# Parcel sorting robot

**Who needs it**
- We supply integrators who build sorting systems for postal hubs. They run fleets of small self-driving robots on raised, fenced decks.
- Each robot takes one parcel at a feed station, drives to a chute and discharges the parcel to one side.

**Volume and cost**
- 1,000 robots a year.
- Cost to make: €2,500 at most.

**Work**
- Payload 5 kg. Parcels have a footprint of up to 300 × 250 mm and a friction of up to 0.8 on smooth surfaces.
- 2.5 m/s when loaded, reached at 1.5 m/s².
- The parcel is off within 1.5 s of stopping at the chute.
- 24 V on board, 60 W on average, 4 hours between charges.
- Recharged in 15 minutes.

**Size and mass**
- Turns on the spot within a 560 mm circle, so that robots can pass in neighbouring cells.
- No higher than 250 mm while driving.
- No more than 25 kg empty, so that one person can lift it off the deck.

**What it must work with**
- Floor codes up to 50 mm square, 600 mm apart. They must be read at full speed, at any angle, with the robot 10 mm off centre.
- Deck hollows up to 4 mm deep.
- Charging docks at the robot's rear, with two sprung contacts 48 mm apart and 73 mm above the deck. Each presses with 20 N. They deliver 27 V and up to 60 A.
- The deck's wireless emergency stop (IEC 62745), with its buttons at the gates. The robot must halt within 3 m of full speed, also when the signal is lost, and without relying on its main computer.

**Environment**
- Indoors, with paper dust. Nobody is on the deck while robots run.

**Design reasoning**

## What the deck asks for

I budget 20 kg empty, but the pieces add up to an estimated 23 kg. I therefore size everything for 28 kg loaded.

- Starting: 28 × 1.5 = 42 N, or 42 × 0.065 / 2 = 1.4 N m at each 130 mm wheel.
- Stopping at 2.5 m/s²: 70 N, or 2.3 N m a wheel.
- Friction of 0.8 holds a parcel up to 39°, so the parcel needs a clearly steeper slope.
- Energy: 60 W × 4 h = 240 Wh, a 24 V, 10 Ah pack. A 15-minute charge needs at least 40 A, four times the capacity. This points to lithium titanate.

## Choosing the layout

| Question | Chosen | Loses | Why |
|---|---|---|---|
| Discharge | Tipping tray | Cross belt | A belt adds rollers, tracking and a wearing part; the tray is one moulding without wires, which suits the cost aim |
| Plan | 500 mm circle with flats 420 apart | 500 × 420 rectangle | The rectangle's diagonal is 653 mm, over the 560 circle |
| Tipping drive | Crank and rod | Spindle | A spindle must move 80 mm in 0.44 s and reverse; a crank slows itself at both ends |
| Wheel mounting | Sprung | Rigid | With casters ahead and behind, a rigid wheel loses its grip over a hollow |

Two driven wheels stand 340 mm apart on the middle line, with one caster in front and one behind. The battery lies ahead of the axle and the tipping drive behind it.

## Keeping the wheels pressed down

Each wheel unit slides on two hardened 10 mm posts in 55 mm ball bushes, 5 mm up and 7 mm down. Two springs of 1.2 N/mm, preloaded by 22 mm, give 53 N. With the unit's own weight the wheel presses with about 78 N; travel adds up to 12 N or takes off up to 17 N. The payload goes to the casters.

Casters in line give no support against roll. A 5 kg parcel leaving the tipped tray, 0.295 m from the centre, makes 14.5 N m. The springs alone give 2 × 2.4 N/mm × 170² = 139 N m/rad, so the wheel would need 18 mm of travel. A 6 mm spring steel rod between both brackets raises this to about 1,300 N m/rad, so the parcel uses only 1.9 mm, or 2.7 mm with all play and the tray's own weight. With both wheels in a 4 mm hollow that makes 6.7 mm, which 5 mm down wouldn't cover. With both casters in hollows instead, the rubber stops above give the last 1.7 mm, and the tyre keeps 2.3 mm of room under the upper frame. With one wheel at each stop the rod bears about 730 MPa, so its steel must yield above 1,100 MPa. The far wheel still presses with 78 − 14.5 / 0.34 = 35 N, less about 5 N for the tipped tray's own weight.

Each motor gives 0.32 N m. Through 7:1 at 95% that is 2.1 N m rated, with 4 at peak. At 3,000 rpm the robot would run at 2.9 m/s; the drives cap it at 2.5. The hub is dished, so the tread runs over the gearbox's own bearings, rated for 500 N.

## Tipping 51 degrees

The hinge lies 182 mm left of centre. Parcel and tray need (5 + 1.7) × 9.81 × 0.182 = 12 N m there. A 40 mm crank lifts the tray 105 mm from the hinge, so the crank needs about 12 × 40 / 105 = 4.6 N m; with the rod's slant I estimate 5.3. The same 100 W motor rating, through a 50:1 worm gearbox at 60%, gives 9.6 N m. At peak, 18 N m puts 450 N in the rod at mid-stroke, against 10 kN for its rod ends.

The crank opens the tray through 159° of its turn, in 0.44 s at 60 rpm. It rests at dead centre with the tray shut on four rubber pads. The motor's brake holds the tray anywhere, with 0.32 × 50 = 16 N m at the crank.

## Seeing the code

The lens sits 40 mm above the floor between the wheel motors. At 105° it sees a 104 mm circle. A 50 mm code at any angle, 10 mm off centre, needs 71 + 20 = 91 mm. At 120 frames a second the robot moves 21 mm a frame, and a square-on code stays whole in view for 27 mm. The ring light's board has two flats, because a round one would leave the motors only 0.4 mm at the bottom of their travel.

## Making 1,000 a year

Moulds go where shape or skin needs them. Elsewhere laser-cut sheet and bar avoid tooling. All three motors have drive boards of one design.

| Pieces | Material | Process | What it asks of the shape |
|---|---|---|---|
| Tray, skirt | ABS | Injection moulding | 3 mm walls, draft; thin ribs under the tray |
| Shell | PC-ABS | Injection moulding | Slides for vents, lamp and charging slot |
| Charging block | PC V0 | Injection moulding | Draft, rounded inside corners |
| Base plate, 6 mm | 6061-T6 | Laser, drilled, reamed | Flat; guide holes reamed in one set-up |
| Upper frame, 2 mm; tilt bracket, 5 mm | S355 | Laser and bend | Square folds |
| Tray carrier, deck, drive cover | 5052-H32, 2 mm | Laser and bend | Square folds; relief at the cover's corners |
| Caster brackets, 3 mm | DC01 | Laser and bend | Hat section |
| Wheel brackets, hinge blocks, arms | 6061-T6 | Milling | Cut from flat bar |
| Hubs; tyres | 6061-T6; TPU | Turning; overmoulding | Knurled rim |
| Guide posts | Hardened shaft steel | Turning; grinding | Plain diameters |
| Anti-roll rod | Spring steel, hardened and tempered | Cutting from ground bar | Plain diameter |
| Crank, rod lug, hinge shaft | C45 | Milling, grinding | Simple sections |

I buy the gearmotors, casters, ball bushes, rod ends, pack, camera, contactor and safety receiver.

## Power, stopping and leads

The rear contacts feed the pack through 10 mm² leads. Driving current passes a 25 A fuse and a contactor, then a 10 A fuse for each drive.

The safety receiver's relays stand in series with the stop button and the contactor's coil, so a stop doesn't wait for the main computer. The drives keep their logic supply and brake with the motors. If a drive fails, its speed cap may fail too: its brake then falls at up to 2.9 m/s and takes 28 × 2.9² / 4 = 59 J, against the 100 J specified.

No wire goes to the tray. The wheel motors' leads have a slack loop for the springing and are held in nylon clips.

## Building and reaching it

Casters and guide posts go on the base first, then the wheel units, joined by the anti-roll rod. Next come springs, camera deck, battery, boards and tipping drive. The upper frame, hinge, skirt and shell follow, and the tray latches on last.

For service, the tray slides 10 mm and lifts off. Eight screws free the shell, and the fuses lie on top of the board stack. A wheel comes off sideways once the shell, the skirt and a small sill are off.

## Check against the brief

| Target | Verdict |
|---|---|
| 5 kg | Met: even 160 mm right of centre, it needs about 9 N m at the crank, of 9.6 rated; the peak of 18 leaves room to accelerate it |
| 300 × 250 parcel | Met: the flat floor takes 320 × 320 |
| Friction 0.8 | Met: 51° slides up to 1.2 |
| Off in 1.5 s | To be tested; about 1 s expected |
| 2.5 m/s | Met: the motors allow 2.9, and the drives cap it at 2.5 |
| 1.5 m/s² | Torque met; needs floor friction of 0.34 at the lightest wheel load |
| 24 V, 4 h at 60 W | Missed once the pack ages, and just met by a new one: 240 Wh, with no reserve at 60 W; the average draw is to be tested; a larger pack must make up for ageing, at a cost in mass and charging time; its bay is full, so room must be found |
| 15-minute charge | 10 Ah / 60 A = 10 minutes; the pack's taper is to be tested |
| 560 mm circle | Met: 504 over the buttons |
| 250 mm high | Met: 220 |
| 25 kg | 23 kg estimated, without the larger pack; to be weighed with it |
| Codes | Met by geometry; the full-speed margin is 6 mm, so to be tested |
| 4 mm hollows | Not yet shown: with both wheels in a hollow, a discharge uses 4 + 2.7 = 6.7 of the 7 mm down. Tolerances and tyre wear must be added up against the 0.3 mm left, and the 2 mm stop washers thinned if they exceed it |
| Dock | Position met: contact plates centred 48 apart, 73 high. The braked wheels hold the contacts' 2 × 20 N with a friction of 40 / 156 = 0.26; heating at 60 A is to be tested |
| Halt in 3 m | 2.5 × 0.3 + 2.5² / 5 = 2.0 m on a lost signal; to be tested. The receiver's relays act without the main computer |
| Dust | To be tested: the camera has a hood, but the guides have only their bushes' seals |
| €2,500 | Not costed, which must be done before release; served by the wireless tray, sheet parts and common drive board |

I accept these weak spots, except where I name a change:

- A 2.5 m/s² stop needs friction of 0.45, or 0.57 at the lightest wheel load. A dusty deck lengthens it. At 1.4 m/s² the robot would need 3.9 m from 2.9 m/s, so the drives cap the speed at 2.5 m/s: it then halts in 2.5 × 0.3 + 2.5² / 2.8 = 3.0 m, with a friction of 0.32. That leaves no margin, so the springs must press harder to match the larger pack.
- The robot carries only a flush service stop, no emergency button, so it is fit for fenced decks only. The single contactor and the drives' braking aren't yet assessed to ISO 13849. A second contactor in series must cover a welded one, a weld must bar the restart, and the assessment must be done. The base has no room beside the first contactor, so the second one's place, its leads and the sensing of a weld must be worked out.
- The tray's link has no spring. Limited closing torque must protect whatever is caught under the rim. It isn't shown to be safe for a hand, so the force at the rim must be measured, and the manual has the service stop pressed before anyone reaches under the tray.
- The battery comes out only after the upper frame.
- Gearmotor and camera sizes must be confirmed with their suppliers.

The model that follows doesn't have the larger pack, the springs to match or the second contactor yet. Release waits for all three, for the costing, for the ISO 13849 assessment, for the measured force at the rim and for a test of the stop in dust.

design.py (build123d, millimetres) builds the pieces and their assembly, and ends with product, the parts list, where each made piece names the folder of its shop programs. Its other words: bodies: what moves as one, the first standing still; joins: how the copies of a body hold; joints: a tree, each at 0 in the pose drawn; flexible: thin and springy; stops: copies that meet at the end of a range; loops: pins that close a linkage; couples: gears, screws, belts and cables; rolls: how it runs on the floor; springs: their two ends; cables: drawn only; order: each copy with the way it comes from, and how far; show: about six seconds of the product at work; along: threaded on before the wire is fixed; carries: the load of its use; yearly: how many are made in a year; spec: the ratings, loads, sizes and flows of such a product; drives: what moves each axis; tools: tool points with their payload; unit: two parts of one bought reducer or screw. Part 1 of 3:

FILE: design.py
"""Parcel sorting robot: two sprung drive wheels, two casters and a tray that tips to the left. X is forward, Y left."""

import functools
import math

from build123d import *


# Outline: a circle with two flat sides
BODY_R, BODY_HALF, CORNER_R, WALL = 250, 210, 60, 3
SKIRT_Z, SKIRT_TOP, SKIRT_STEP, SKIRT_LIP, SKIRT_FLANGE = 12, 38, 36, 1.2, 11
SKIRT_SCREW_ANGLES, SKIRT_SCREW_HOLE = (20, 90, 160, 200, 270, 340), 4
BUTTON_ANGLES, BUTTON_Z, BUTTON_HOLE = (215, 226), 26, 16.25
SHELL_Z, SHELL_INSET, FLARE_Z, FLARE_H, FLARE_ANGLE, SHELL_TOP = 36.8, 2.2, 41, 7, 26, 165
VENT_D, VENT_Y, VENT_Z, VENT_PITCH, VENT_COUNT = 2.8, 122, 138, (5, 5.5), (19, 5)
LAMP_Z, LAMP_HOLE = 148, 16.2
PORT_W, PORT_H, PORT_Z = 100, 26, 76
TRAY_INSET, TRAY_Z, TRAY_FLOOR, TRAY_DRAFT = 1.5, 168, 207, 4
LIP_TOE, LIP_W, LIP_H, LIP_R = 202, 40, 13, 335
SHELL_FLANGE, HINGE_GAP, TOWER_R, TOWER_ANGLES = 43, 116, 221, (12, 42, 138, 168, 192, 222, 318, 348)
TOWER_D, TOWER_EDGE_R, WELL_D, WELL_FILLET = 17, 2.5, 12.2, 1.25  # the floor of each well stays flat under its screw's flange
ROOT_R, GUTTER_DEPTH, GUTTER_INSET = WALL / 2, 0.7, 5.5  # the mouldings' inside corners; the skirt's lies in a gutter, clear of the base's lands
STUD_X, STUD_Y = 48, 110
RIB_T, RIB_XS, RIB_YS = 1.6, (-180, -118, -STUD_X, STUD_X, 118, 180), (-160, -STUD_Y, -55, 0, 55, STUD_Y, 160)
# The tray drops onto its carrier and slides toward the hinge: six studs pass under keyholes, and a spring tongue rises round a peg
TRAY_STUDS, LATCH_AT, LATCH_H, BOSS_D = [(x, y) for x in (-STUD_X, STUD_X) for y in (-STUD_Y, 0, STUD_Y)], (0, -STUD_Y), 1.5, 9.5
STUD_D, STUD_L, STUD_HEAD, STUD_THREAD = 5.5, 2.15, (8.5, 2.4), 6  # DIN 923, M4
KEYHOLE_D, KEYHOLE_W, KEYHOLE_L, TONGUE_W, TONGUE_ROOT, TONGUE_TAB, TONGUE_GAP = 10, 6.1, 10, 18, -45, 30, 3

# Chassis
BASE_Z, BASE_T, BASE_INSET, LAND_INSET, LAND_W = 15, 6, 5, 3.7, 24  # the skirt stands 1.6 off the base, and bends to meet a land at each screw
BASE_TOP = BASE_Z + BASE_T
FRAME_Z, FRAME_T, FRAME_R, FRAME_HALF, FRAME_LIP, FRAME_LIP_L = 139, 2, 232, 197, 12, 176
FRAME_TOP = FRAME_Z + FRAME_T
POST_D, POST_L = 14, FRAME_Z - BASE_TOP
POSTS = [(x, y) for x in (-122, 122) for y in (-182, 182)]
THIN, THICK = 2, 3
COVER_X, COVER_W, COVER_L, COVER_H, COVER_FOOT = 12, 112, 188, 17, 20  # the opening in the frame over the wheel drives' plugs, and its cover
NOTCH_HALF, SILL_HALF, SILL_W, SILL_H, SILL_SCREW_X = 55, 66, 12, 10, 61  # a sill closes each wheel's notch, and is unscrewed to change the wheel
SILL_Y, SILL_TONGUE = BODY_HALF - LAND_INSET - SILL_W / 2, NOTCH_HALF - 0.5
CASTER_X, CASTER_H, CASTER_D, CASTER_TRAIL, CASTER_PLATE, CASTER_PITCH, CASTER_ROOM = 190, 70, 50, 23, 60, 48, 50
CASTER_FOOT, CASTER_FEET = 76, [(x, y) for x in (-20, 20) for y in (-67, 67)]
STRIP_X, STRIP_Z, STRIP_W, STRIP_T, STRIP_HEAD = -24, 42, 12, 1.5, 11

# Drive units
WHEEL_D, WHEEL_W, TRACK, TREAD = 130, 35, 340, 7
AXLE_Z = WHEEL_D / 2
FLANGE, FLANGE_T, FLANGE_PCD, FLANGE_THREAD, NOSE_D, NOSE_L = 60, 20, 70, 12, 56, 42  # a wheel-hub gearbox with a 60 mm flange, 70 long over all
OUTPUT_D, OUTPUT_L, OUTPUT_PCD, OUTPUT_THREAD = 40, 50, 31.5, 9  # its output flange, ISO 9409-1-31.5-4-M5
WHEEL_MOTOR, TILT_MOTOR, ENCODER_L = (FLANGE, 50, 30), (40, 70, 35), 15  # flange, length of the stator and of the brake: 95 and 120 over all
WHEEL_PORTS, TILT_PORTS, PORT_L = {"motor": -26, "encoder": -42, "brake": -58}, {"motor": -72, "encoder": -85, "brake": -98}, 5
WHEEL_RATIO, TILT_RATIO, MOTOR_NM, MOTOR_RPM = 7, 50, 0.32, 3000
BRACKET_Y, BRACKET_T, BRACKET_L, BRACKET_HALF, WEB_T, SLOT_W = 125, 25, 126, 35, 8, FLANGE + 0.6
SLOT_DEPTH = BRACKET_T - WEB_T
GEARBOX_Y = BRACKET_Y + SLOT_DEPTH
HUB_R, RIM_T, HUB_HOLE, HUB_HOLE_R, HUB_BOSS_R = AXLE_Z - TREAD, 4, 16, 42, 24
HUB_SEAT = GEARBOX_Y + OUTPUT_L - TRACK / 2  # the hub is dished over the gearbox, so that the tread runs over its bearings
HUB_DISH, HUB_BACK, HUB_FACE = HUB_SEAT - 6, HUB_SEAT - 1.5, HUB_SEAT + 5
GUIDE_X, GUIDE_D, GUIDE_HOLE, SLIDE_D, SLIDE_L, TRAVEL, DROOP, PLAY = 42.5, 10, 11, 19, 55, 5, 7, 0.04  # long linear ball bushes, LM10LUU; travel up, droop down
GUIDE_Y, SPIGOT_D, SPIGOT_L, FIT = BRACKET_Y + BRACKET_T / 2, 8, BASE_T - 0.5, 0.02
STOP_D, BUMP_Y, BUMP_H, BRIDGE_W, BRIDGE_T = 22, 134, 25, 22, 5
BRIDGE_Z = AXLE_Z + FLANGE / 2 + TRAVEL + BUMP_H
POCKET_D, POCKET_L, SHIM = 18.5, 10, (18, 12, 1)  # each spring stands on a shim ring, DIN 988; one more under both adds 2.4 N to the wheel's load
SHIM_Z = AXLE_Z + BRACKET_HALF - POCKET_L
SPRING_Z = SHIM_Z + SHIM[2]
# The four springs (1.2 N/mm, 22 of preload) press with 105 N against 172 N of sprung weight: the casters bear 67 N, and each wheel 78 N,
# to which the travel adds 12 N at its top, and from which it takes 17 N at its bottom.
SPRING_D, SPRING_WIRE, SPRING_COILS, SPRING_FREE, SPRING_L = 15, 1.4, 13, 56, BRIDGE_Z - SPRING_Z
# A rod sits in a socket of each bracket: it rises and falls with both wheels, and bends when the body rolls. With the springs it gives
# 1300 N m/rad: with all play, a 5 kg parcel at the edge of the tipped tray (14.5 N m) takes 2.5 mm of the travel; with one wheel at each stop it bears 730 MPa.
ROLL_D, ROLL_X, ROLL_Z, ROLL_SOCKET = 6, 57, 38, 20
ROLL_HALF = BRACKET_Y + ROLL_SOCKET - 0.3

# Tipping gear
HINGE_Y, HINGE_Z, HINGE_D, HINGE_HALF, END_PLAY = 182, 157, 10, 110, 0.3
BUSH_D, BUSH_L, BUSH_FLANGE, BUSH_FLANGE_T = 12, 14, 18, 1  # flanged plain bushes; their flanges locate the tray's arms between the blocks
ARM_X, ARM_T, ARM_L, ARM_R, ARM_TOP, ARM_SCREWS, ARM_CLAMP, ARM_SLIT = 84, 16, 68, 10, 14, (-58, -32), -10, 1.6
BLOCK_T, BLOCK_R, BLOCK_FOOT, BLOCK_FOOT_H, BLOCK_SCREWS = BUSH_L, HINGE_Z - FRAME_TOP, 44, 11, (-37, -24)
BLOCK_X, HINGE_SHAFT_D = ARM_X + ARM_T / 2 + END_PLAY + BUSH_FLANGE_T + BLOCK_T / 2, HINGE_D - PLAY
CARRIER_Z, CARRIER_TOP, CARRIER_WEB, CARRIER_FOOT, CARRIER_HALF = HINGE_Z + ARM_TOP, 192, 64, 92, 160
PADS, PAD_H = [(x, y) for x in (-82, 82) for y in (-140, -30)], CARRIER_Z - FRAME_TOP
CRANK_Y, CRANK_Z, THROW, CRANK_T, CRANK_HUB, CRANK_EYE = 96, 80, 40, 20, 17, 9
WORM_HALF, WORM_TOP, WORM_W, WORM_CENTRES, WORM_INPUT = 40, 57, 58, 30, 58  # a worm gearbox of size 030, with the worm on top
PILOT_D, PILOT_L, WORM_PCD, WORM_THREAD, SHAFT_D, SHAFT_SHOULDER, SHAFT_THREAD = 55, 2.5, 65, 13, 14, 5, 14
KEY_W, KEY_L, KEY_SEAT, KEY_TOP = 5, 12, 4, 9.3  # DIN 6885, for a 14 mm shaft
KEY_SEAT_W = KEY_W - 0.02  # P9: the key is tight in its shaft
# An end screw and washer, sunk below the rod's sweep, clamp the crank and a spacer against the shaft's shoulder
SPACER_D, SPACER_L, CRANK_SEAT, END_WASHER, CRANK_RECESS = 18, 7, 14, (20, 5.3, 3), 21
TILT_SHAFT_L = SHAFT_SHOULDER + SPACER_L + CRANK_SEAT - 0.5
ROD_X, BALL_W, ROD_SPACER, ROD_END_L, ROD_ENGAGED, ROD_FLATS, ROD_THREAD = -78, 12, 4, 36, 13, 10, 24
PIN_Y, PIN_Z, LUG_W, LUG_T, LUG_L, LUG_H, LUG_SLOT = HINGE_Y - 105, 158, 25, 13, 66, 20, 42
CRANK_X = ROD_X - BALL_W / 2 - ROD_SPACER
LUG_AT, LUG_SCREWS = (CRANK_X, PIN_Y), [(5, y) for y in (-27, 27)]  # the lug reaches round the rod end, so that its screws stand near the rod's line
TILT_X = CRANK_X - CRANK_T - SPACER_L - SHAFT_SHOULDER
TILT_T, TILT_BEND, TILT_FOOT, TILT_HALF, TILT_WING, TILT_TOP, TILT_FEET = 5, 8, 38, 54, 75, 116, [(x, y) for x in (-31, -15) for y in (-34, 34)]
FLAG_T, FLAG_R, FLAG_W, FLAG_SCREWS = 1.5, 57, 3, [(x, 13) for x in (-4.5, 4.5)]  # home is read within 1.6 degrees of dead centre
SWITCH_R, SWITCH_PITCH = 65, 19
ROD_L = math.hypot(PIN_Y - CRANK_Y, PIN_Z - CRANK_Z) + THROW  # the crank is at dead centre with the tray shut; the rod is a turnbuckle, which sets the carrier on its pads
CRANK_HOME = math.degrees(math.atan2(CRANK_Z - PIN_Z, CRANK_Y - PIN_Y))
CRANK_PIN = (CRANK_Y + THROW * math.cos(math.radians(CRANK_HOME)), CRANK_Z + THROW * math.sin(math.radians(CRANK_HOME)))


def corner(a, b, opposite):
    """The angle between two sides of a triangle."""
    return math.degrees(math.acos((a * a + b * b - opposite * opposite) / (2 * a * b)))


ROCKER, GROUND = math.hypot(HINGE_Y - PIN_Y, HINGE_Z - PIN_Z), math.hypot(HINGE_Y - CRANK_Y, HINGE_Z - CRANK_Z)
TIP_ANGLE = corner(ROCKER, GROUND, ROD_L + THROW) - corner(ROCKER, GROUND, ROD_L - THROW)
CRANK_TIP = 180 + corner(GROUND, ROD_L + THROW, ROCKER) - corner(GROUND, ROD_L - THROW, ROCKER)
SWITCH_ANGLES = (CRANK_HOME + 90, CRANK_HOME + 90 + CRANK_TIP)

# Supply and electronics
BATTERY_X, BATTERY_W, BATTERY_L, BATTERY_H, BATTERY_PLAY = 103, 70, 270, 105, 0.3
CRADLE_END, CRADLE_SIDE, CRADLE_H, STRAP_W, FOAM_T, FOAM_L = 158, 120, 32, 30, 3, 200
STRAP_H, STRAP_SCREWS = BATTERY_H + 2, [(x, y) for x in (-7, 7) for y in (-149, 149)]
BATTERY_PORTS = {"charge +": (34, 114), "charge -": (25, 114), "can": (-26, 114), "+": (-119, 113), "-": (-119, 122)}
CUP_X, CUP_R, CUP_WALL, SHELF_END, SHELF_W, SHELF_T, SHELF_SPACER = -224, 240, 2.5, -188, 96, 3, 8
CUP_FILLET, CUP_CORNER_R = CUP_WALL / 2, 4.5
SHELF_Z = CASTER_H + THICK + SHELF_SPACER
SHELF_TOP, SHELF_SCREWS = SHELF_Z + SHELF_T, [(-200, -40), (-200, 40)]
CONTACT_Y, CONTACT_W, CONTACT_TAIL, CONTACT_H, TERMINAL_X = 24, 34, 16, 18, -198
CONTACT_SLOT = CONTACT_TAIL + 0.6
SLEEVE_D = 8  # a sleeve through the shelf lets each terminal screw clamp metal only
PALM_T, BARREL_Z, BARREL_END, LUG_TURN = 1.5, 4, 24.5, 20  # the cable lugs lie barrel down, and point inboard of the caster's screws
FLOOR_HOLE, LIGHT_D, LIGHT_FLATS, LIGHT_HOLE, WINDOW_T, LIGHT_SPACER = 68, 90, 82, 56, 2, 3
FLOOR_CHAMFER = 4  # the floor hole opens downward, so that the ring light reaches the edge of the camera's view
LIGHT_SCREWS, LIGHT_Z = [(x, y) for x in (-36, 36) for y in (-14, 14)], BASE_TOP + WINDOW_T + LIGHT_SPACER
DECK_Z, DECK_W, DECK_L, DECK_POST_D, DECK_POSTS = 104, 92, 228, 8, [(x, y) for x in (-39, 39) for y in (-35, 35)]
CLIP_W, CLIP_T, CLIP_LEGS, CLIP_REACH = 10, 1.2, 2.6, 8  # nylon P-clips; the reach is from the bundle to the screw
CHARGE_BUNDLE, MOTOR_BUNDLE, PACK_BUNDLE, FEED_BUNDLE, SIGNAL_BUNDLE, SINGLE_BUNDLE = 13, 10, 8, 9, 5, 3
SIGNAL_CLIP_XS, SIGNAL_Y, CHARGE_CLIP_XS, CHARGE_Y = (-28, 74, 146), -120, (-36, 29), 29.5
CAN_CLIP_X, PACK_CLIP_X, CLIP_POST = -29, -20, (-160, -134)
FOOT_CLIP_AT, BUTTON_CLIP_AT, RANGE_CLIP_AT, FEED_CLIP_AT = (-14, 47), (-148, -78), (207, -73), (-55, -4)
TAB_X, TAB_W, TAB_H, MOTOR_CLIP_Y, MOTOR_CLIP_Z = 54, 24, 16, 48, 95
CAMERA_W, CAMERA_H, CAMERA_PITCH, CAMERA_THREAD, LENS_D, LENS_L = 36, 14, 28, 7, 14, 20
HOOD_FOOT, HOOD_NECK, HOOD_WALL, HOOD_CUFF, HOOD_SQUEEZE = LIGHT_HOLE - 1, 17.2, 2, 5, 0.4  # the neck is stretched 0.4 over the lens
BOARD_T, BOARD_MARGIN, DRIVE_SIZE, STACK_SIZE = 1.6, 4, (80, 70), (70, 100)
DRIVE_Y, DECK_STANDOFF, TILT_DRIVE_AT, STACK_AT, SHORT_STANDOFF, TALL_STANDOFF = 76, 8, (-108, -130), (-93, -38), 10, 30
MAIN_Z = BASE_TOP + SHORT_STANDOFF
POWER_Z = MAIN_Z + BOARD_T + TALL_STANDOFF  # on top, where a hand reaches its fuses and the battery's plug
CAMERA_Z = DECK_Z - TALL_STANDOFF - CAMERA_H  # it hangs between the wheel motors, and sees 104 of the floor: a code 50 square at any angle, 10 off centre
CONTACTOR_AT, CONTACTOR_PITCH, ANTENNA_AT, ANTENNA_PITCH = (-180, -98), 42, (-152, 168), 22
RECEIVER_AT, RECEIVER_SIZE, RECEIVER_PITCH = (-117, -82), (80, 40, 24), 104  # the emergency stop's receiver lies on the upper frame, with only plastics over its antenna
RECEIVER_SOCKET_X, RECEIVER_SOCKET_D, RECEIVER_SOCKET_L, RECEIVER_HOLE = 28, 8, 10, 8.6  # its M8 socket, IEC 61076-2-104, reaches down through the frame and locates it
RANGE_AT, RANGE_PITCH, RANGE_Z, RANGE_HOLE, SOCKET_AT = (228, -52), 18, 27, 12, (168, -30)
DRIVE_PLUGS = {"supply": (-35, -6), "can": (-34, 15), "motor": (34, -7), "encoder": (34, 15), "brake": (28, -29)}
POWER_PLUGS = {"battery": (22, -34), "right": (22, 1), "left": (8, 1), "tilt": (-6, 1), "contactor": (-28, -32),
               "coil": (-30, -14), "stop": (-30, -4), "power": (-30, 6), "logic": (-30, 29), "receiver": (30, -4)}
MAIN_PLUGS = {"range": (30, -36), "lamp": (30, -25), "right": (30, -13), "light": (30, -1), "battery": (30, 10), "camera": (30, 21.5), "left": (30, 35),
              "end": (10, 45), "home": (-6, 45), "tilt": (8, -45), "logic": (-30, 29), "antenna": (-4, 32)}
MATED = {"PH": 8, "XH": 9.8, "VH": 16.5, "XT30": 20, "XT60": 24, "M8": 26}  # how high each kind of plug stands over its board or socket
LIGHT_PLUG = (-39, 0)
# Leads, by their diameters: 10 mm2 for charging, 4 mm2 from the battery, 1 mm2 a core to each drive and motor; a bend's radius is given in diameters
CHARGE_D, PACK_D, FEED_D, LOGIC_D, BUS_D, DATA_D, PAIR_D, COAX_D, BEND = 6.5, 4, 5.5, 4, 3.5, 3, 2.5, 2, 3.1

PITCH = {3: 0.5, 4: 0.7, 5: 0.8, 6: 1, 8: 1.25}
CLEAR = {3: 3.4, 4: 4.5, 5: 5.5, 6: 6.6}
CLINCH = {4: (5.4, 7.9), 5: (6.4, 8.7)}
SUNK_HEAD = 2.24  # an ISO 10642 head, in screw diameters
STANDOFF_D, INSERT_D, INSERT_L, LEAD_IN, WASHER_T = 4.2, 5, 8, 0.5, 0.8
UP, DOWN = (Align.CENTER, Align.CENTER, Align.MIN), (Align.CENTER, Align.CENTER, Align.MAX)
X, Y, Z = Vector(1, 0, 0), Vector(0, 1, 0), Vector(0, 0, 1)


def polar(r, angle):
    return r * math.cos(math.radians(angle)), r * math.sin(math.radians(angle))


def grid(a, b):
    return [(x, y) for x in (-a / 2, a / 2) for y in (-b / 2, b / 2)]


def lattice(pitch, count):
    return [((i - (count[0] - 1) / 2) * pitch[0], (k - (count[1] - 1) / 2) * pitch[1]) for i in range(count[0]) for k in range(count[1])]


def shifted(points, by):
    return [(x + by[0], y + by[1]) for x, y in points]


def board_holes(size):
    return grid(size[0] - 2 * BOARD_MARGIN, size[1] - 2 * BOARD_MARGIN)


def facing(point, way, x_dir=None):
    """A place whose z axis points that way."""
    return Plane(point, x_dir=x_dir, z_dir=way).location


def in_plan(places):
    return [(place.position.X, place.position.Y) for place in places]


def clip_screws(bundle, *clips):
    return [clip * Pos(bundle / 2 + CLIP_REACH, 0) for clip in clips]


FLANGE_HOLES, OUTPUT_HOLES, WORM_HOLES = [[polar(d / 2, a) for a in (45, 135, 225, 315)] for d in (FLANGE_PCD, OUTPUT_PCD, WORM_PCD)]
TOWERS = [polar(TOWER_R, a) for a in TOWER_ANGLES]
GUIDES = [(x, y) for y in (GUIDE_Y, -GUIDE_Y) for x in (-GUIDE_X, GUIDE_X)]
DECK_STANDOFFS = [p for y in (DRIVE_Y, -DRIVE_Y) for p in shifted(board_holes(DRIVE_SIZE), (0, y))]
BASE_STANDOFFS = shifted(board_holes(STACK_SIZE), STACK_AT) + shifted(board_holes(DRIVE_SIZE[::-1]), TILT_DRIVE_AT)
BLOCK_HOLES = [(x, HINGE_Y + y) for x in (-BLOCK_X, BLOCK_X) for y in BLOCK_SCREWS]
CARRIER_HOLES = [(x, HINGE_Y + y) for x in (-ARM_X, ARM_X) for y in ARM_SCREWS] + shifted(LUG_SCREWS, LUG_AT)
CASTER_SCREWS = shifted(CASTER_FEET, (CASTER_X, 0)) + shifted(CASTER_FEET, (-CASTER_X, 0))
TILT_SCREWS, BATTERY_SCREWS = shifted(TILT_FEET, (TILT_X, CRANK_Y)), shifted(STRAP_SCREWS, (BATTERY_X, 0))
CONTACTOR_SCREWS = shifted([(-CONTACTOR_PITCH / 2, 0), (CONTACTOR_PITCH / 2, 0)], CONTACTOR_AT)
ANTENNA_SCREWS = shifted([(0, -ANTENNA_PITCH / 2), (0, ANTENNA_PITCH / 2)], ANTENNA_AT)
RANGE_SCREWS = shifted([(0, -RANGE_PITCH / 2), (0, RANGE_PITCH / 2)], RANGE_AT)
RECEIVER = facing((*RECEIVER_AT, FRAME_TOP), Z, Y)
RECEIVER_SOCKET = RECEIVER * Pos(RECEIVER_SOCKET_X, 0, -RECEIVER_SOCKET_L)
RECEIVER_SCREWS = shifted([(0, -RECEIVER_PITCH / 2), (0, RECEIVER_PITCH / 2)], RECEIVER_AT)
CAMERA_HOLES = grid(CAMERA_PITCH, CAMERA_PITCH)
SILL_SCREWS = grid(2 * SILL_SCREW_X, 2 * SILL_Y)
COVER_HOLES = [(0, side * (COVER_L + COVER_FOOT + THIN) / 2) for side in (-1, 1)]
COVER_SCREWS = shifted(COVER_HOLES, (COVER_X, 0))
MOTOR_CLIPS = [facing((TAB_X, side * MOTOR_CLIP_Y, MOTOR_CLIP_Z), X, -Y * side) for side in (1, -1)]
TILT_CLIP = Pos(*CLIP_POST, DECK_Z) * Rot(0, 0, 225) * Pos(-MOTOR_BUNDLE / 2 - CLIP_REACH, 0)
CHARGE_CLIPS = [facing((x, CHARGE_Y, DECK_Z + THIN), Z, -Y) for x in CHARGE_CLIP_XS]
SIGNAL_CLIPS = [facing((x, SIGNAL_Y, FRAME_Z), -Z, -Y) for x in SIGNAL_CLIP_XS]
FOOT_CLIPS = [facing((TILT_X + FOOT_CLIP_AT[0], CRANK_Y + end * FOOT_CLIP_AT[1], BASE_TOP + TILT_T), Z, -X) for end in (1, -1)]
RANGE_CLIP, FEED_CLIP = [facing((*at, FRAME_Z), -Z, Y - X) for at in (RANGE_CLIP_AT, FEED_CLIP_AT)]
BUTTON_CLIP = Pos(*BUTTON_CLIP_AT, BASE_TOP)
CAN_CLIP, PACK_CLIP = facing((CAN_CLIP_X, BATTERY_PORTS["can"][0], DECK_Z + THIN), Z, Y), facing((PACK_CLIP_X, BATTERY_PORTS["+"][0], BRIDGE_Z), -Z, -Y)
CLIPS_ON = {"deck": clip_screws(MOTOR_BUNDLE, *MOTOR_CLIPS) + clip_screws(CHARGE_BUNDLE, *CHARGE_CLIPS) + clip_screws(SINGLE_BUNDLE, CAN_CLIP),
            "frame": clip_screws(SIGNAL_BUNDLE, *SIGNAL_CLIPS) + clip_screws(SINGLE_BUNDLE, RANGE_CLIP) + clip_screws(FEED_BUNDLE, FEED_CLIP),
            "foot": clip_screws(SIGNAL_BUNDLE, *FOOT_CLIPS), "base": clip_screws(SIGNAL_BUNDLE, BUTTON_CLIP),
            "post": clip_screws(MOTOR_BUNDLE, TILT_CLIP), "bridge": clip_screws(PACK_BUNDLE, PACK_CLIP)}
CLIP_SCREWS = [place for places in CLIPS_ON.values() for place in places]
BASE_TAPS = {4: CASTER_SCREWS + BATTERY_SCREWS + CONTACTOR_SCREWS + SILL_SCREWS + in_plan(CLIPS_ON["base"]), 3: LIGHT_SCREWS + BASE_STANDOFFS + ANTENNA_SCREWS + RANGE_SCREWS}
BASE_SINKS = {6: POSTS, 4: DECK_POSTS + [CLIP_POST] + TILT_SCREWS}
TERMINALS = [(TERMINAL_X, CONTACT_Y), (TERMINAL_X, -CONTACT_Y)]
SWITCH_PLACES = [facing((TILT_X + TILT_T, CRANK_Y, CRANK_Z), X, Y) * Rot(0, 0, a) * Pos(SWITCH_R, 0) for a in SWITCH_ANGLES]
SWITCH_SCREWS = [place * Pos(0, y) for place in SWITCH_PLACES for y in (-SWITCH_PITCH / 2, SWITCH_PITCH / 2)]
END_THREAD = {6: 17, 5: 14, 4: 13}


def on_wall(angle, inset, z, lean=0):
    """A place on the outline, its z axis pointing out."""
    r = (BODY_HALF if angle % 180 == 90 else BODY_R) - inset
    return facing((*polar(r, angle), z), (*polar(1, angle), math.tan(math.radians(lean))), (*polar(1, angle + 90), 0))


def skirt_inset(z):
    return (SKIRT_TOP - z) * math.tan(math.radians(1))


BUTTONS = [on_wall(a, skirt_inset(BUTTON_Z), BUTTON_Z, -1) for a in BUTTON_ANGLES]
EDGE_Z, EDGE_THREAD = BASE_Z + BASE_T / 2, 8
EDGE_TAPS = [on_wall(a, LAND_INSET, BASE_T / 2) for a in SKIRT_SCREW_ANGLES if a % 180 != 90]  # the other two are in the sills
LAMP_INSET = SHELL_INSET + FLARE_H * math.tan(math.radians(FLARE_ANGLE)) + (LAMP_Z - SHELL_Z - FLARE_H) * math.tan(math.radians(1))
LAMP = on_wall(0, LAMP_INSET, LAMP_Z, 1)


def plan(inset, z=0):
    with BuildSketch(Plane.XY.offset(z)) as outline:
        Circle(BODY_R - inset)
        Rectangle(3 * BODY_R, 2 * (BODY_HALF - inset), mode=Mode.INTERSECT)
        fillet(outline.vertices(), CORNER_R - inset)
    return outline.sketch


def drafted(inset, z0, z1, lean):
    """The outline raised from z0 to z1, leaning in by that angle (out, if it is negative)."""
    with BuildPart() as slab:
        extrude(plan(inset, z0), z1 - z0)
        draft(slab.faces().sort_by(Axis.Z)[1:-1], Plane.XY.offset(z0), lean)
    return slab.part


def bent(points, t, plane, inside=None):
    """The section of a sheet with square bends, from its middle line; the inside radius is one thickness, unless it is given."""
    line, inside = [Vector(p) for p in points], inside or t
    ways = [(b - a).normalized() for a, b in zip(line, line[1:])]
    lefts = [Vector(-way.Y, way.X) * t / 2 for way in ways]
    sides = [lefts[0], *[a + b for a, b in zip(lefts, lefts[1:])], lefts[-1]]
    with BuildSketch(plane) as section:
        Polygon(*[p - s for p, s in zip(line, sides)], *[p + s for p, s in zip(line, sides)][::-1], align=None)
        for point, before, after in zip(line[1:], ways, ways[1:]):
            for side, radius in ((1, inside), (-1, inside + t)):
                fillet(section.vertices().sort_by_distance(point + (after - before) * side * t / 2)[0], radius)
    return section.sketch


def turned(*points):
    """A half section of (radius, z) points."""
    with BuildSketch(Plane.XZ) as half:
        Polygon(*points, align=None)
    return half.sketch


@functools.cache
def tapped(d, depth):
    """A blind tapped hole below z = 0, drilled three pitches deeper."""
    with BuildPart() as hole:
        Cylinder(d / 2, depth, align=DOWN)
        Cylinder((d - PITCH[d]) / 2, depth + 3 * PITCH[d], align=DOWN)
    return hole.part


def bore(d, depth, through=False):
    """A fitted bore below z = 0, with its lead-in."""
    r = d / 2
    end = [(r, LEAD_IN - depth), (r + LEAD_IN, -depth)] if through else [(r, -depth)]
    with BuildPart() as hole:
        revolve(turned((0, 0), (r + LEAD_IN, 0), (r, -LEAD_IN), *end, (0, -depth)), Axis.Z)
    return hole.part


def ring(outside, inside, height):
    with BuildPart() as sleeve:
        Cylinder(outside / 2, height, align=UP)
        Cylinder(inside / 2, height, align=UP, mode=Mode.SUBTRACT)
    return sleeve.part


# ---- Covers

@functools.cache
def tray_body(wall):
    """The tray as a solid: a flat floor that rises to a crescent lip at each end."""
    centre, bend = LIP_TOE - LIP_R, (LIP_W ** 2 + LIP_H ** 2) / (4 * LIP_H)
    turn, axis = math.degrees(math.asin(LIP_W / 2 / bend)), Axis((centre, 0, 0), Z)
    with BuildPart() as body:
        add(drafted(TRAY_INSET + wall, TRAY_Z, TRAY_Z + 60, TRAY_DRAFT))
        split(bisect_by=Plane.YZ)
        with BuildSketch(Plane.XZ):
            with BuildLine():
                floor = Line((centre, TRAY_FLOOR - wall), (LIP_TOE, TRAY_FLOOR - wall))
                hollow = JernArc(floor @ 1, (1, 0), bend + wall, turn)
                crest = JernArc(hollow @ 1, hollow % 1, bend - wall, -turn)
                Polyline(crest @ 1, (300, (crest @ 1).Y), (300, 260), (centre, 260), floor @ 0)
            make_face()
        add(revolve(axis=axis, mode=Mode.PRIVATE).rotate(axis, 180), mode=Mode.SUBTRACT)
        mirror(about=Plane.YZ)
        sides = [f for f in body.faces() if abs(f.normal_at().Z - math.sin(math.radians(TRAY_DRAFT))) < 1e-3]
        fillet([e for f in sides for e in f.edges() if e.bounding_box().min.Z > TRAY_Z + 1], 5 - wall)
    return body.part


@functools.cache
def tray_room():
    """The hollow under the tray, less its ribs and bosses."""
    with BuildPart() as room:
        add(tray_body(WALL))
        grow = 30 * math.tan(math.radians(0.6))
        for plane, places in ((Plane.XZ, RIB_XS), (Plane.YZ, RIB_YS)):  # ribs
            with BuildSketch(plane):
                with Locations(*[(p, CARRIER_TOP) for p in places]):
                    Polygon((-RIB_T / 2, 0), (RIB_T / 2, 0), (RIB_T / 2 + grow, 30), (-RIB_T / 2 - grow, 30), align=None)
            extrude(amount=BODY_R + 10, both=True, mode=Mode.SUBTRACT)
        with Locations(*[(x, y, CARRIER_TOP) for x, y in TRAY_STUDS]):  # bosses for inserts
            Cone(BOSS_D / 2, BOSS_D / 2 + 0.25, 14, align=UP, mode=Mode.SUBTRACT)
            Cylinder(INSERT_D / 2, TRAY_FLOOR - WALL - CARRIER_TOP, align=UP)  # the standard hole for an M4 heat-set insert
        with Locations((*LATCH_AT, CARRIER_TOP - LATCH_H)):  # the latch's peg
            Cone(BOSS_D / 2, BOSS_D / 2 + 0.25, 14 + LATCH_H, align=UP, mode=Mode.SUBTRACT)
            Cone(BOSS_D / 2 - RIB_T, BOSS_D / 2 - RIB_T - 0.25, TRAY_FLOOR - WALL - CARRIER_TOP + LATCH_H, align=UP)
    return room.part


def make_tray():
    with BuildPart() as tray:
        add(tray_body(0))
        add(tray_room(), mode=Mode.SUBTRACT)
    return tray.part


@functools.cache
def shell_body(wall):
    """The shell as a solid: a leaning wall on a flared foot."""
    with BuildPart() as body:
        inset = SHELL_INSET + wall
        for z0, z1, lean in ((SHELL_Z, FLARE_Z, 1), (FLARE_Z, FLARE_Z + FLARE_H, FLARE_ANGLE), (FLARE_Z + FLARE_H, SHELL_TOP - wall, 1)):
            add(drafted(inset, z0, z1, lean))
            inset += (z1 - z0) * math.tan(math.radians(lean))
        fillet(body.edges().group_by(Axis.Z)[-1], 4 - wall)
        for z, radius in ((FLARE_Z + FLARE_H, 10 + wall), (FLARE_Z, 6 - wall)):
            fillet(body.edges().filter_by_position(Axis.Z, z - 0.1, z + 0.1), radius)
    return body.part


@functools.cache
def shell_room():
    with BuildPart() as room:
        add(shell_body(WALL))
        with Locations(*[(x, y, FRAME_TOP) for x, y in TOWERS]):  # screw towers
            Cone(TOWER_D / 2, TOWER_D / 2 + 0.8, SHELL_TOP - FRAME_TOP, align=UP, mode=Mode.SUBTRACT)
        for z, radius in ((SHELL_TOP - WALL, ROOT_R), (FRAME_TOP, TOWER_EDGE_R)):
            fillet(room.edges().filter_by_position(Axis.Z, z - 0.1, z + 0.1).filter_by(GeomType.CIRCLE).filter_by(lambda e: e.radius < TOWER_D), radius)
    return room.part


def shell_mouth():
    """The opening in the shell's top, widened for the hinge."""
    with BuildPart() as mouth:
        add(drafted(SHELL_FLANGE, SHELL_TOP - WALL, SHELL_TOP, 2))
        with BuildSketch(Plane.XY.offset(SHELL_TOP - WALL)):
            with Locations((0, HINGE_Y - 13.8)):
                RectangleRounded(2 * HINGE_GAP, 60, 3)
        extrude(amount=WALL)
    return mouth.part


def shell_wells():
    """The wells of the shell's screws."""
    with BuildPart() as wells:
        with Locations(*[(x, y, FRAME_TOP) for x, y in TOWERS]):
            Cylinder(CLEAR[4] / 2, WALL, align=UP)
            with Locations((0, 0, WALL)):
                Cone(WELL_D / 2, WELL_D / 2 + 0.8, SHELL_TOP - FRAME_TOP, align=UP)
        fillet(wells.edges().filter_by(GeomType.CIRCLE).filter_by(lambda e: abs(e.radius - WELL_D / 2) < 0.01), WELL_FILLET)
    return wells.part


def vent_pins(end):
    """The vent holes in both corners of the front (end 1) or the rear (end -1); they run along x."""
    wall = BODY_R - LAMP_INSET - WALL / 2
    return [Solid.make_cylinder(VENT_D / 2, 14, Plane((end * math.sqrt(wall ** 2 - y ** 2) - 7, y, z), x_dir=Z, z_dir=X))
            for side in (1, -1) for y, z in shifted(lattice(VENT_PITCH, VENT_COUNT), (side * VENT_Y, VENT_Z))]


def shell_window(end):
    """The lamp's hole at the front (end 1), or the charging slot at the rear (end -1)."""
    with BuildPart() as window:
        with BuildSketch(Plane.YZ.offset(end * (BODY_R - 20))):
            with Locations((0, LAMP_Z if end > 0 else PORT_Z)):
                Circle(LAMP_HOLE / 2) if end > 0 else RectangleRounded(PORT_W, PORT_H, 3)
        extrude(amount=end * 20)
    return window.part


def make_shell():
    with BuildPart() as shell:
        add(shell_body(0))
        add([shell_room(), shell_mouth(), shell_wells(), shell_window(1), shell_window(-1)], mode=Mode.SUBTRACT)
    return shell.part.cut(*vent_pins(1), *vent_pins(-1))


@functools.cache
def skirt_body():
    with BuildPart() as body:
        add(drafted(skirt_inset(SKIRT_Z), SKIRT_Z, SKIRT_TOP, -1))
        fillet(body.edges().group_by(Axis.Z)[0], 3.5)
    return body.part


@functools.cache
def skirt_room():
    gutter = BASE_Z - GUTTER_DEPTH
    with BuildPart() as room:
        add(drafted(WALL + skirt_inset(gutter), gutter, SKIRT_STEP, -1))
        fillet(room.edges().group_by(Axis.Z)[0], ROOT_R)
        add(drafted(GUTTER_INSET, gutter, BASE_Z, 70), mode=Mode.SUBTRACT)  # a ledge under the base
        add(drafted(SKIRT_FLANGE, SKIRT_Z, BASE_Z, -2))
        add(drafted(SKIRT_LIP, SKIRT_STEP, SKIRT_TOP, -1))  # a rebate for the shell
    return room.part


SKIRT_HOLES = ([(on_wall(a, 0, EDGE_Z), SKIRT_SCREW_HOLE, 6) for a in SKIRT_SCREW_ANGLES] + [(place, BUTTON_HOLE, 5) for place in BUTTONS]
               + [(facing((BODY_R - 4, RANGE_AT[1], RANGE_Z), X), RANGE_HOLE, 8)])  # the last is the range sensor's window


def make_skirt():
    with BuildPart() as skirt:
        add(skirt_body())
        add(skirt_room(), mode=Mode.SUBTRACT)
        for place, d, depth in SKIRT_HOLES:
            with Locations(place):
                Cylinder(d / 2, 2 * depth, mode=Mode.SUBTRACT)
    return skirt.part


@functools.cache
def charge_cup():
    """The hollow of the charging block, with the slots for its contacts."""
    with BuildPart() as cup:
        with BuildSketch(Plane.YZ.offset(CUP_X)):
            with Locations((0, PORT_Z)):
                RectangleRounded(PORT_W + 1, PORT_H + 1, 2)
        extrude(amount=-30, taper=-1)
        fillet(cup.edges().group_by(Axis.X)[-1], CUP_FILLET)
        with Locations(*[(CUP_X + 1, y, SHELF_TOP) for _, y in TERMINALS]):
            Box(CUP_WALL + 0.5, CONTACT_SLOT, 2 * THIN + 0.6)
    return cup.part


@functools.cache
def charge_body():
    half, back = PORT_W / 2 + 1 + CUP_WALL, CUP_X + CUP_WALL
    with BuildPart() as body:
        with BuildSketch(Plane.XY.offset(SHELF_Z)) as outline:
            with Locations((back - 15, 0)):
                Rectangle(30, 2 * half)
            fillet(outline.vertices(), CUP_CORNER_R)
        extrude(amount=PORT_Z + PORT_H / 2 + 0.5 + CUP_WALL - SHELF_Z, taper=1)
        extrude(outline.sketch, amount=SHELF_Z - PORT_Z + PORT_H / 2 + 0.5 + CUP_WALL, dir=-Z, taper=1)
        fillet(body.edges().group_by(Axis.Z)[0] + body.edges().group_by(Axis.Z)[-1], CUP_FILLET + CUP_WALL)
        Cylinder(CUP_R, 300, rotation=(0, 0, 90), mode=Mode.INTERSECT)
        with BuildSketch(Plane.XZ) as shelf:  # the terminal shelf
            under, low, high, over = [(back - abs(z) * math.tan(math.radians(1)), SHELF_Z + z) for z in (-SHELF_T, 0, SHELF_T, 2 * SHELF_T)]
            Polygon(under, low, (SHELF_END, SHELF_Z), (SHELF_END, SHELF_TOP), high, over, (CUP_X, over[1]), (CUP_X, under[1]), align=None)
            fillet([shelf.vertices().sort_by_distance(root)[0] for root in (low, high)], CUP_FILLET)
        extrude(amount=SHELF_W / 2, both=True)
        fillet(body.edges().filter_by(Axis.Z).group_by(Axis.X)[-1], 5)
        with Locations(*[(back + CUP_FILLET, y, SHELF_TOP) for _, y in TERMINALS]):  # the contacts lie flat on the shelf
            Box(3 * CUP_FILLET, CONTACT_SLOT, THIN + 0.3, align=UP, mode=Mode.SUBTRACT)
        for places, d in ((TERMINALS, SLEEVE_D + 0.2), (SHELF_SCREWS, CLEAR[4])):
            with Locations(*places):
                Cylinder(d / 2, 300, mode=Mode.SUBTRACT)
    return body.part


def make_charging_block():
    with BuildPart() as block:
        add(charge_body())
        add(charge_cup(), mode=Mode.SUBTRACT)
    return block.part


def make_charging_contact():
    """Its origin lies under the terminal screw."""
    face = CUP_X - TERMINAL_X - THIN / 2
    with BuildPart() as contact:
        extrude(bent([(9, THIN / 2), (face, THIN / 2), (face, -CONTACT_H)], THIN, Plane.XZ), CONTACT_TAIL / 2, both=True)
        with BuildSketch(Plane.YZ.offset(face)):
            with Locations((0, -CONTACT_H + 7)):
                RectangleRounded(CONTACT_W, 14, 2)
        extrude(amount=THIN / 2, both=True)
        Hole(CLEAR[5] / 2)
    return contact.part



def base_outline():
    with BuildSketch() as outline:
        add(plan(BASE_INSET))
        for angle in SKIRT_SCREW_ANGLES:
            Rectangle(2 * BODY_R, 2 * SILL_HALF if angle % 180 == 90 else LAND_W, rotation=angle)
        add(plan(LAND_INSET), mode=Mode.INTERSECT)
        with Locations((0, BODY_HALF), (0, -BODY_HALF)):
            RectangleRounded(2 * NOTCH_HALF, 2 * BODY_HALF - TRACK + WHEEL_W + 7, 5, mode=Mode.SUBTRACT)
        with Locations((CASTER_X, 0), (-CASTER_X, 0)):
            Circle(CASTER_ROOM, mode=Mode.SUBTRACT)
        with Locations((-CASTER_X - STRIP_X, CASTER_ROOM - 7)):
            RectangleRounded(STRIP_W + 6, 18, 3, mode=Mode.SUBTRACT)
        with Locations(*GUIDES):
            Circle(SPIGOT_D / 2, mode=Mode.SUBTRACT)
        for angle in BUTTON_ANGLES:
            with Locations(polar(BODY_R, angle)):
                RectangleRounded(69, 26, 5, rotation=angle, mode=Mode.SUBTRACT)
    return outline.sketch


def make_base_plate():
    with BuildPart() as base:
        extrude(base_outline(), BASE_T)
        with Locations(facing((0, 0, 0), -Z)):
            CounterSinkHole(FLOOR_HOLE / 2, FLOOR_HOLE / 2 + FLOOR_CHAMFER, counter_sink_angle=90)
        for d, places in BASE_TAPS.items():
            with Locations(*places):
                Hole(d / 2)
        for d, places in BASE_SINKS.items():  # for ISO 10642 heads
            with Locations(*[facing((x, y, 0), -Z) for x, y in places]):
                CounterSinkHole(CLEAR[d] / 2, SUNK_HEAD * d / 2, counter_sink_angle=90)
        with Locations(*EDGE_TAPS):
            add(tapped(3, EDGE_THREAD), mode=Mode.SUBTRACT)
    return base.part


SILL_HOLES, SILL_TAP = [(-SILL_SCREW_X, 0), (SILL_SCREW_X, 0)], facing((0, SILL_W / 2, BASE_T / 2), Y)


def make_sill():
    with BuildPart() as sill:
        Box(2 * SILL_TONGUE, SILL_W, BASE_T, align=UP)
        with Locations((0, 0, BASE_T)):
            Box(2 * SILL_HALF, SILL_W, SILL_H - BASE_T, align=UP)
        with Locations(*SILL_HOLES):
            Hole(CLEAR[4] / 2)
        with Locations(SILL_TAP):
            add(tapped(3, EDGE_THREAD), mode=Mode.SUBTRACT)
    return sill.part


def pillar(d, length, thread):
    """A round bar with a tapped hole in each end."""
    with BuildPart() as bar:
        Cylinder(d / 2, length, align=UP)
        chamfer(bar.edges().filter_by(GeomType.CIRCLE), LEAD_IN)
        with Locations(Pos(0, 0, length), Rot(180, 0, 0)):
            add(tapped(thread, END_THREAD[thread]), mode=Mode.SUBTRACT)
    return bar.part


def make_post():
    return pillar(POST_D, POST_L, 6)


def make_guide_post():
    """Its origin is the shoulder that stands on the base; the spigot sits in a reamed hole."""
    length, r, spigot, c = BRIDGE_Z - BASE_TOP, GUIDE_D / 2, (SPIGOT_D - FIT) / 2, LEAD_IN
    with BuildPart() as post:
        revolve(turned((0, -SPIGOT_L), (spigot - c, -SPIGOT_L), (spigot, c - SPIGOT_L), (spigot, 0), (r, 0), (r, length - c), (r - c, length), (0, length)), Axis.Z)
        with Locations(Pos(0, 0, length), facing((0, 0, -SPIGOT_L), -Z)):
            add(tapped(5, END_THREAD[5]), mode=Mode.SUBTRACT)
    return post.part


def make_deck_post():
    return pillar(DECK_POST_D, DECK_Z - BASE_TOP, 4)


def make_upper_frame():
    side, mid = FRAME_HALF - FRAME_T / 2, FRAME_T / 2
    with BuildPart() as frame:
        with BuildSketch():
            Circle(FRAME_R)
            Rectangle(3 * FRAME_R, 2 * (FRAME_HALF - 4 * FRAME_T), mode=Mode.INTERSECT)
            with Locations((FRAME_R, 0)):  # room for the lamp
                RectangleRounded(56, 30, 5, mode=Mode.SUBTRACT)
        extrude(amount=FRAME_T)
        extrude(bent([(-side, FRAME_LIP), (-side, mid), (side, mid), (side, FRAME_LIP)], FRAME_T, Plane.YZ), FRAME_LIP_L / 2, both=True)
        with BuildSketch():
            with Locations((ROD_X, CRANK_Y - 5)):  # the rod's slot; the crank beside it stays covered
                RectangleRounded(20, 76, 6)
            with Locations((COVER_X, 0)):
                RectangleRounded(COVER_W, COVER_L, 8)
            with Locations((-165, 0)):  # warm air leaves by slots too narrow for a finger
                with GridLocations(12, 90, 5, 2):
                    SlotOverall(70, 6, rotation=90)
            for places, d in ((POSTS, CLEAR[6]), (TOWERS + in_plan(CLIPS_ON["frame"]) + COVER_SCREWS + RECEIVER_SCREWS, CLINCH[4][0]), (BLOCK_HOLES + PADS, CLINCH[5][0]),
                              ([SOCKET_AT], 8.2), (in_plan([RECEIVER_SOCKET]), RECEIVER_HOLE)):
                with Locations(*places):
                    Circle(d / 2)
        extrude(amount=FRAME_T, mode=Mode.SUBTRACT)
    return frame.part

def hat(top, half, foot, t, plane):
    """A hat section that stands on z = 0: the height of its top's underside, half its inside width, and half its width over the feet."""
    leg, low, high = half + t / 2, t / 2, top + t / 2
    return bent([(-foot, low), (-leg, low), (-leg, high), (leg, high), (leg, low), (foot, low)], t, plane)


def make_drive_cover():
    """It stands over the opening in the upper frame, and leaves the wheel drives' leads room to bend over their plugs."""
    side, top, relief = (COVER_W + THIN) / 2, COVER_H + THIN / 2, 2 * THIN
    with BuildPart() as cover:
        extrude(hat(COVER_H, COVER_L / 2, COVER_L / 2 + COVER_FOOT, THIN, Plane.YZ), COVER_W / 2 - relief, both=True)
        fillet(cover.edges().filter_by(Axis.Z).filter_by(lambda e: abs(e.center().Y) > COVER_L / 2 + COVER_FOOT - 0.1), 4)
        extrude(bent([(-side, 0.5), (-side, top), (side, top), (side, 0.5)], THIN, Plane.XZ), COVER_L / 2 - relief, both=True)
        with BuildSketch(Plane.XY.offset(COVER_H)):
            with GridLocations(12, 100, 5, 2):
                SlotOverall(50, 4, rotation=90)
        extrude(amount=THIN, mode=Mode.SUBTRACT)
        with Locations(*COVER_HOLES):
            Hole(CLEAR[5] / 2)
    return cover.part


SHELF_HOLES = [(-CASTER_X - x, y) for x, y in SHELF_SCREWS]
STRIP_TAP = facing((STRIP_X, -CASTER_ROOM - THICK, STRIP_Z - BASE_TOP), -Y)


def make_caster_bracket():
    with BuildPart() as bracket:
        extrude(hat(CASTER_H - BASE_TOP, CASTER_ROOM, CASTER_FOOT, THICK, Plane.YZ), CASTER_PLATE / 2, both=True)
        fillet(bracket.edges().filter_by(Axis.Z).filter_by(lambda e: abs(e.center().Y) > CASTER_FOOT - 0.1), 4)
        for places, d in ((CASTER_FEET, CLEAR[4]), (grid(CASTER_PITCH, CASTER_PITCH), CLINCH[5][0]), (SHELF_HOLES, CLINCH[4][0])):
            with Locations(*places):
                Hole(d / 2)
        with Locations(STRIP_TAP):
            Hole(1.5, THICK)
    return bracket.part


def make_antistatic_strip():
    """Its slot lets it down to the floor, and again as it wears."""
    with BuildPart() as strip:
        with BuildSketch():
            with Locations((0, (STRIP_HEAD - STRIP_Z) / 2)):
                RectangleRounded(STRIP_W, STRIP_Z + STRIP_HEAD, 2)
            with Locations((0, 2.5)):
                RectangleRounded(CLEAR[3], 10, 1.5, mode=Mode.SUBTRACT)
        extrude(amount=STRIP_T)
    return strip.part



GUIDE_PLACES = [facing((x, -BRACKET_HALF, BRACKET_T / 2), -Y) for x in (-GUIDE_X, GUIDE_X)]
POCKET_PLACES = [facing((x, BRACKET_HALF, BRACKET_T / 2), Y) for x in (-GUIDE_X, GUIDE_X)]
ROLL_SOCKETS = [facing((x, ROLL_Z - AXLE_Z, 0), -Z) for x in (-ROLL_X, ROLL_X)]  # one for the left side, one for the right


def make_wheel_bracket():
    """The gearbox's flange lies in its slot and is screwed to its web; a ball bush enters each side from below, and a spring from above."""
    with BuildPart() as bracket:
        Box(BRACKET_L, 2 * BRACKET_HALF, BRACKET_T, align=UP)
        Box(SLOT_W, 2 * BRACKET_HALF, SLOT_DEPTH, align=UP, mode=Mode.SUBTRACT)
        with Locations(facing((0, 0, SLOT_DEPTH), -Z)):
            add(bore(NOSE_D, WEB_T), mode=Mode.SUBTRACT)
        with Locations(*FLANGE_HOLES):
            Hole(CLEAR[5] / 2)
        with Locations(*GUIDE_PLACES):
            add(bore(SLIDE_D, SLIDE_L), mode=Mode.SUBTRACT)
        with Locations(*POCKET_PLACES):
            CounterBoreHole(GUIDE_HOLE / 2, POCKET_D / 2, POCKET_L)
        with Locations(*ROLL_SOCKETS):
            add(bore(ROLL_D, ROLL_SOCKET), mode=Mode.SUBTRACT)
            Hole(ROLL_D / 2 - 0.1, ROLL_SOCKET + 1)
    return bracket.part


def make_anti_roll_rod():
    with BuildPart() as rod:
        Cylinder((ROLL_D - PLAY) / 2, 2 * ROLL_HALF)
        chamfer(rod.edges().filter_by(GeomType.CIRCLE), LEAD_IN)
    return rod.part


STOP_WASHER = (STOP_D, GUIDE_D - 0.3, AXLE_Z - BRACKET_HALF - DROOP - BASE_TOP)  # it is stretched over its post


def make_stop_washer():
    return ring(*STOP_WASHER)


HUB_HOLES = [polar(HUB_HOLE_R, a) for a in range(30, 360, 60)]


def make_wheel_hub():
    # The rim is knurled to key the tyre; it is drawn plain
    half, inside, r, eye, c = WHEEL_W / 2, HUB_R - RIM_T, OUTPUT_D / 2, HUB_HOLE / 2, LEAD_IN
    with BuildPart() as hub:
        revolve(turned((eye, HUB_SEAT), (r, HUB_SEAT), (r, HUB_DISH + c), (r + c, HUB_DISH), (inside, HUB_DISH), (inside, -half), (HUB_R, -half), (HUB_R, HUB_BACK),
                       (HUB_BOSS_R + HUB_FACE - HUB_BACK, HUB_BACK), (HUB_BOSS_R, HUB_FACE), (eye, HUB_FACE)), Axis.Z)
        fillet(hub.edges().filter_by(GeomType.CIRCLE).filter_by(lambda e: abs(e.radius - inside) < 0.01 and e.center().Z > 0), 0.8)
        with Locations(*HUB_HOLES):
            Hole(HUB_HOLE / 2)
        with Locations(*[(x, y, HUB_FACE) for x, y in OUTPUT_HOLES]):  # for ISO 10642 heads
            CounterSinkHole(CLEAR[5] / 2, SUNK_HEAD * 5 / 2, counter_sink_angle=90)
    return hub.part


def make_tyre():
    half = WHEEL_W / 2
    shoulder = AXLE_Z - half * math.tan(math.radians(1))
    with BuildPart() as tyre:
        revolve(turned((HUB_R, -half), (shoulder, -half), (AXLE_Z, 0), (shoulder, half), (HUB_R, half)), Axis.Z)
        fillet(tyre.edges().filter_by(GeomType.CIRCLE).filter_by(lambda e: abs(e.radius - shoulder) < 0.01), 3)
    return tyre.part


def make_spring():
    return ring(SPRING_D, SPRING_D - 2 * SPRING_WIRE, SPRING_L)


BRIDGE_TAPS = shifted([(0, -BUMP_Y), *in_plan(CLIPS_ON["bridge"])], (0, GUIDE_Y))


def make_spring_bridge():
    """It is tapped for the bump stop, and for the clip of the battery's leads."""
    with BuildPart() as bridge:
        with BuildSketch():
            SlotCenterToCenter(2 * GUIDE_X, BRIDGE_W)
            with Locations((-GUIDE_X, 0), (GUIDE_X, 0)):
                Circle(CLEAR[5] / 2, mode=Mode.SUBTRACT)
            with Locations(*BRIDGE_TAPS):
                Circle(2, mode=Mode.SUBTRACT)
        extrude(amount=BRIDGE_T)
    return bridge.part



TILT_FOOT_AT = Pos(TILT_X, CRANK_Y, BASE_TOP)
FOOT_TAPS = TILT_FEET + shifted(in_plan(CLIPS_ON["foot"]), (-TILT_X, -CRANK_Y))


def make_tilt_bracket():
    """Its origin lies on the base, in the plane of the gearbox's face."""
    centre, top, mid = CRANK_Z - BASE_TOP, TILT_TOP - BASE_TOP, TILT_T / 2
    with BuildPart() as bracket:
        extrude(bent([(-TILT_FOOT, mid), (mid, mid), (mid, centre)], TILT_T, Plane.XZ, TILT_BEND), TILT_HALF, both=True)
        with BuildSketch(Plane.YZ) as wing:
            half = [(TILT_HALF, centre - 32), (TILT_WING, centre - 10), (TILT_WING, centre + 28), (34, top)]
            Polygon(*half, *[(-y, z) for y, z in reversed(half)], align=None)
            fillet(wing.vertices().filter_by(lambda v: v.Y > centre - 20), 5)
        extrude(amount=TILT_T)
        fillet(bracket.edges().filter_by(Axis.Z).group_by(Axis.X)[0], 4)
        with Locations(facing((TILT_T, 0, centre), X, Y)):
            Hole(PILOT_D / 2 + 0.1, TILT_T)
            with Locations(*WORM_HOLES):
                Hole(CLEAR[6] / 2, TILT_T)
        with Locations(*[TILT_FOOT_AT.inverse() * place for place in SWITCH_SCREWS]):
            Hole(1.5, TILT_T)
        with Locations(*FOOT_TAPS):
            Hole(2)
    return bracket.part


def tangent_outline(*circles):
    """The outline round two circles (x, radius) on the x axis."""
    (x0, r0), (x1, r1) = circles
    angle = math.degrees(math.acos((r0 - r1) / (x1 - x0)))
    with BuildSketch() as outline:
        with BuildLine():
            a = CenterArc((x0, 0), r0, angle, 360 - 2 * angle)
            b = CenterArc((x1, 0), r1, -angle, 2 * angle)
            Line(a @ 1, b @ 0)
            Line(b @ 1, a @ 0)
        make_face()
    return outline.sketch


def key_seat(at):
    """The seat of a key in a shaft along z, open to +x."""
    with BuildPart() as seat:
        with BuildSketch(Plane.YZ.offset(KEY_SEAT)):
            with Locations((0, at)):
                SlotOverall(KEY_L, KEY_SEAT_W, rotation=90)
        extrude(amount=SHAFT_D)
    return seat.part


def keyway(z0, z1):
    with BuildPart() as way:
        with Locations((KEY_TOP / 2, 0, z0)):
            Box(KEY_TOP, KEY_W, z1 - z0, align=UP)
    return way.part


def crank_outline():
    return tangent_outline((0, CRANK_HUB), (THROW, CRANK_EYE))


CRANK_SPACER, ROD_SPACER_SIZE = (SPACER_D, SHAFT_D + 0.1, SPACER_L), (11, 8.1, ROD_SPACER)
PIN_THREAD, FLAG_THREAD, SET_SCREW = 13, 6, facing((-CRANK_HUB, 0, CRANK_SEAT / 2), -X)


def make_crank():
    """The keyway points to the pin; the set screw bears on the shaft from the tail."""
    with BuildPart() as crank:
        extrude(crank_outline(), CRANK_T)
        with Locations((0, 0, CRANK_SEAT)):
            add(bore(SHAFT_D, CRANK_SEAT, through=True), mode=Mode.SUBTRACT)
            Cylinder(CRANK_RECESS / 2, CRANK_T, align=UP, mode=Mode.SUBTRACT)
        add(keyway(0, CRANK_SEAT), mode=Mode.SUBTRACT)
        with Locations((THROW, 0, CRANK_T)):
            add(tapped(6, PIN_THREAD), mode=Mode.SUBTRACT)
        with Locations(*[facing((x, y, 0), -Z) for x, y in FLAG_SCREWS]):
            add(tapped(3, FLAG_THREAD), mode=Mode.SUBTRACT)
        with Locations(SET_SCREW):
            Hole(2.5, CRANK_HUB)
    return crank.part


def make_crank_spacer():
    return ring(*CRANK_SPACER)


def make_flag():
    with BuildPart() as flag:
        with BuildSketch() as outline:
            half = [(10, SPACER_D / 2 + 0.5), (10, 17), (FLAG_W / 2, FLAG_R - 10), (FLAG_W / 2, FLAG_R)]
            Polygon(*half, *[(-x, y) for x, y in reversed(half)], align=None)
            fillet(outline.vertices(), 1)
            with Locations(*FLAG_SCREWS):
                Circle(CLEAR[3] / 2, mode=Mode.SUBTRACT)
        extrude(amount=FLAG_T)
    return flag.part


ROD_HALF = ROD_L / 2 - ROD_END_L + ROD_ENGAGED
ROD_PROFILE = [(3.2, ROD_HALF), (4, ROD_HALF - 0.8), (4, ROD_HALF - ROD_THREAD + 3), (3.1, ROD_HALF - ROD_THREAD + 3), (3.1, ROD_HALF - ROD_THREAD), (0.6 * ROD_FLATS, ROD_HALF - ROD_THREAD)]


def make_push_rod():
    """A turnbuckle of hexagon bar: its upper thread is right-handed, its lower one left-handed."""
    with BuildPart() as rod:
        revolve(turned((0, ROD_HALF), *ROD_PROFILE, *[(r, -z) for r, z in reversed(ROD_PROFILE)], (0, -ROD_HALF)), Axis.Z)
        with BuildSketch():
            RegularPolygon(ROD_FLATS / 2, 6, major_radius=False)
        extrude(amount=ROD_HALF, both=True, mode=Mode.INTERSECT)
    return rod.part


def make_rod_spacer():
    return ring(*ROD_SPACER_SIZE)


LUG_THREAD = 11


def make_rod_lug():
    """Its origin lies under the carrier, on the face that bears the rod's pin."""
    with BuildPart() as lug:
        with Locations((LUG_W / 2 - LUG_T, 0)):
            Box(LUG_W, LUG_L, LUG_H, align=DOWN)
        with Locations((LUG_W / 2, 0)):
            Box(LUG_W, LUG_SLOT, LUG_H, align=DOWN, mode=Mode.SUBTRACT)
        with Locations(facing((0, 0, PIN_Z - CARRIER_Z), X)):
            Hole(3, LUG_T)
        with Locations(*LUG_SCREWS):
            add(tapped(5, LUG_THREAD), mode=Mode.SUBTRACT)
    return lug.part


def block_outline():
    with BuildSketch() as outline:
        Circle(BLOCK_R)
        Polygon((-BLOCK_FOOT, -BLOCK_R), (BLOCK_R - 4, -BLOCK_R), (BLOCK_R, 4 - BLOCK_R), (BLOCK_R, 0), (-BLOCK_R, 0),
                (-BLOCK_R, BLOCK_FOOT_H - BLOCK_R), (-BLOCK_FOOT, BLOCK_FOOT_H - BLOCK_R), align=None)
        fillet(outline.vertices().sort_by_distance((-BLOCK_R, BLOCK_FOOT_H - BLOCK_R, 0))[0], 3.5)
    return outline.sketch
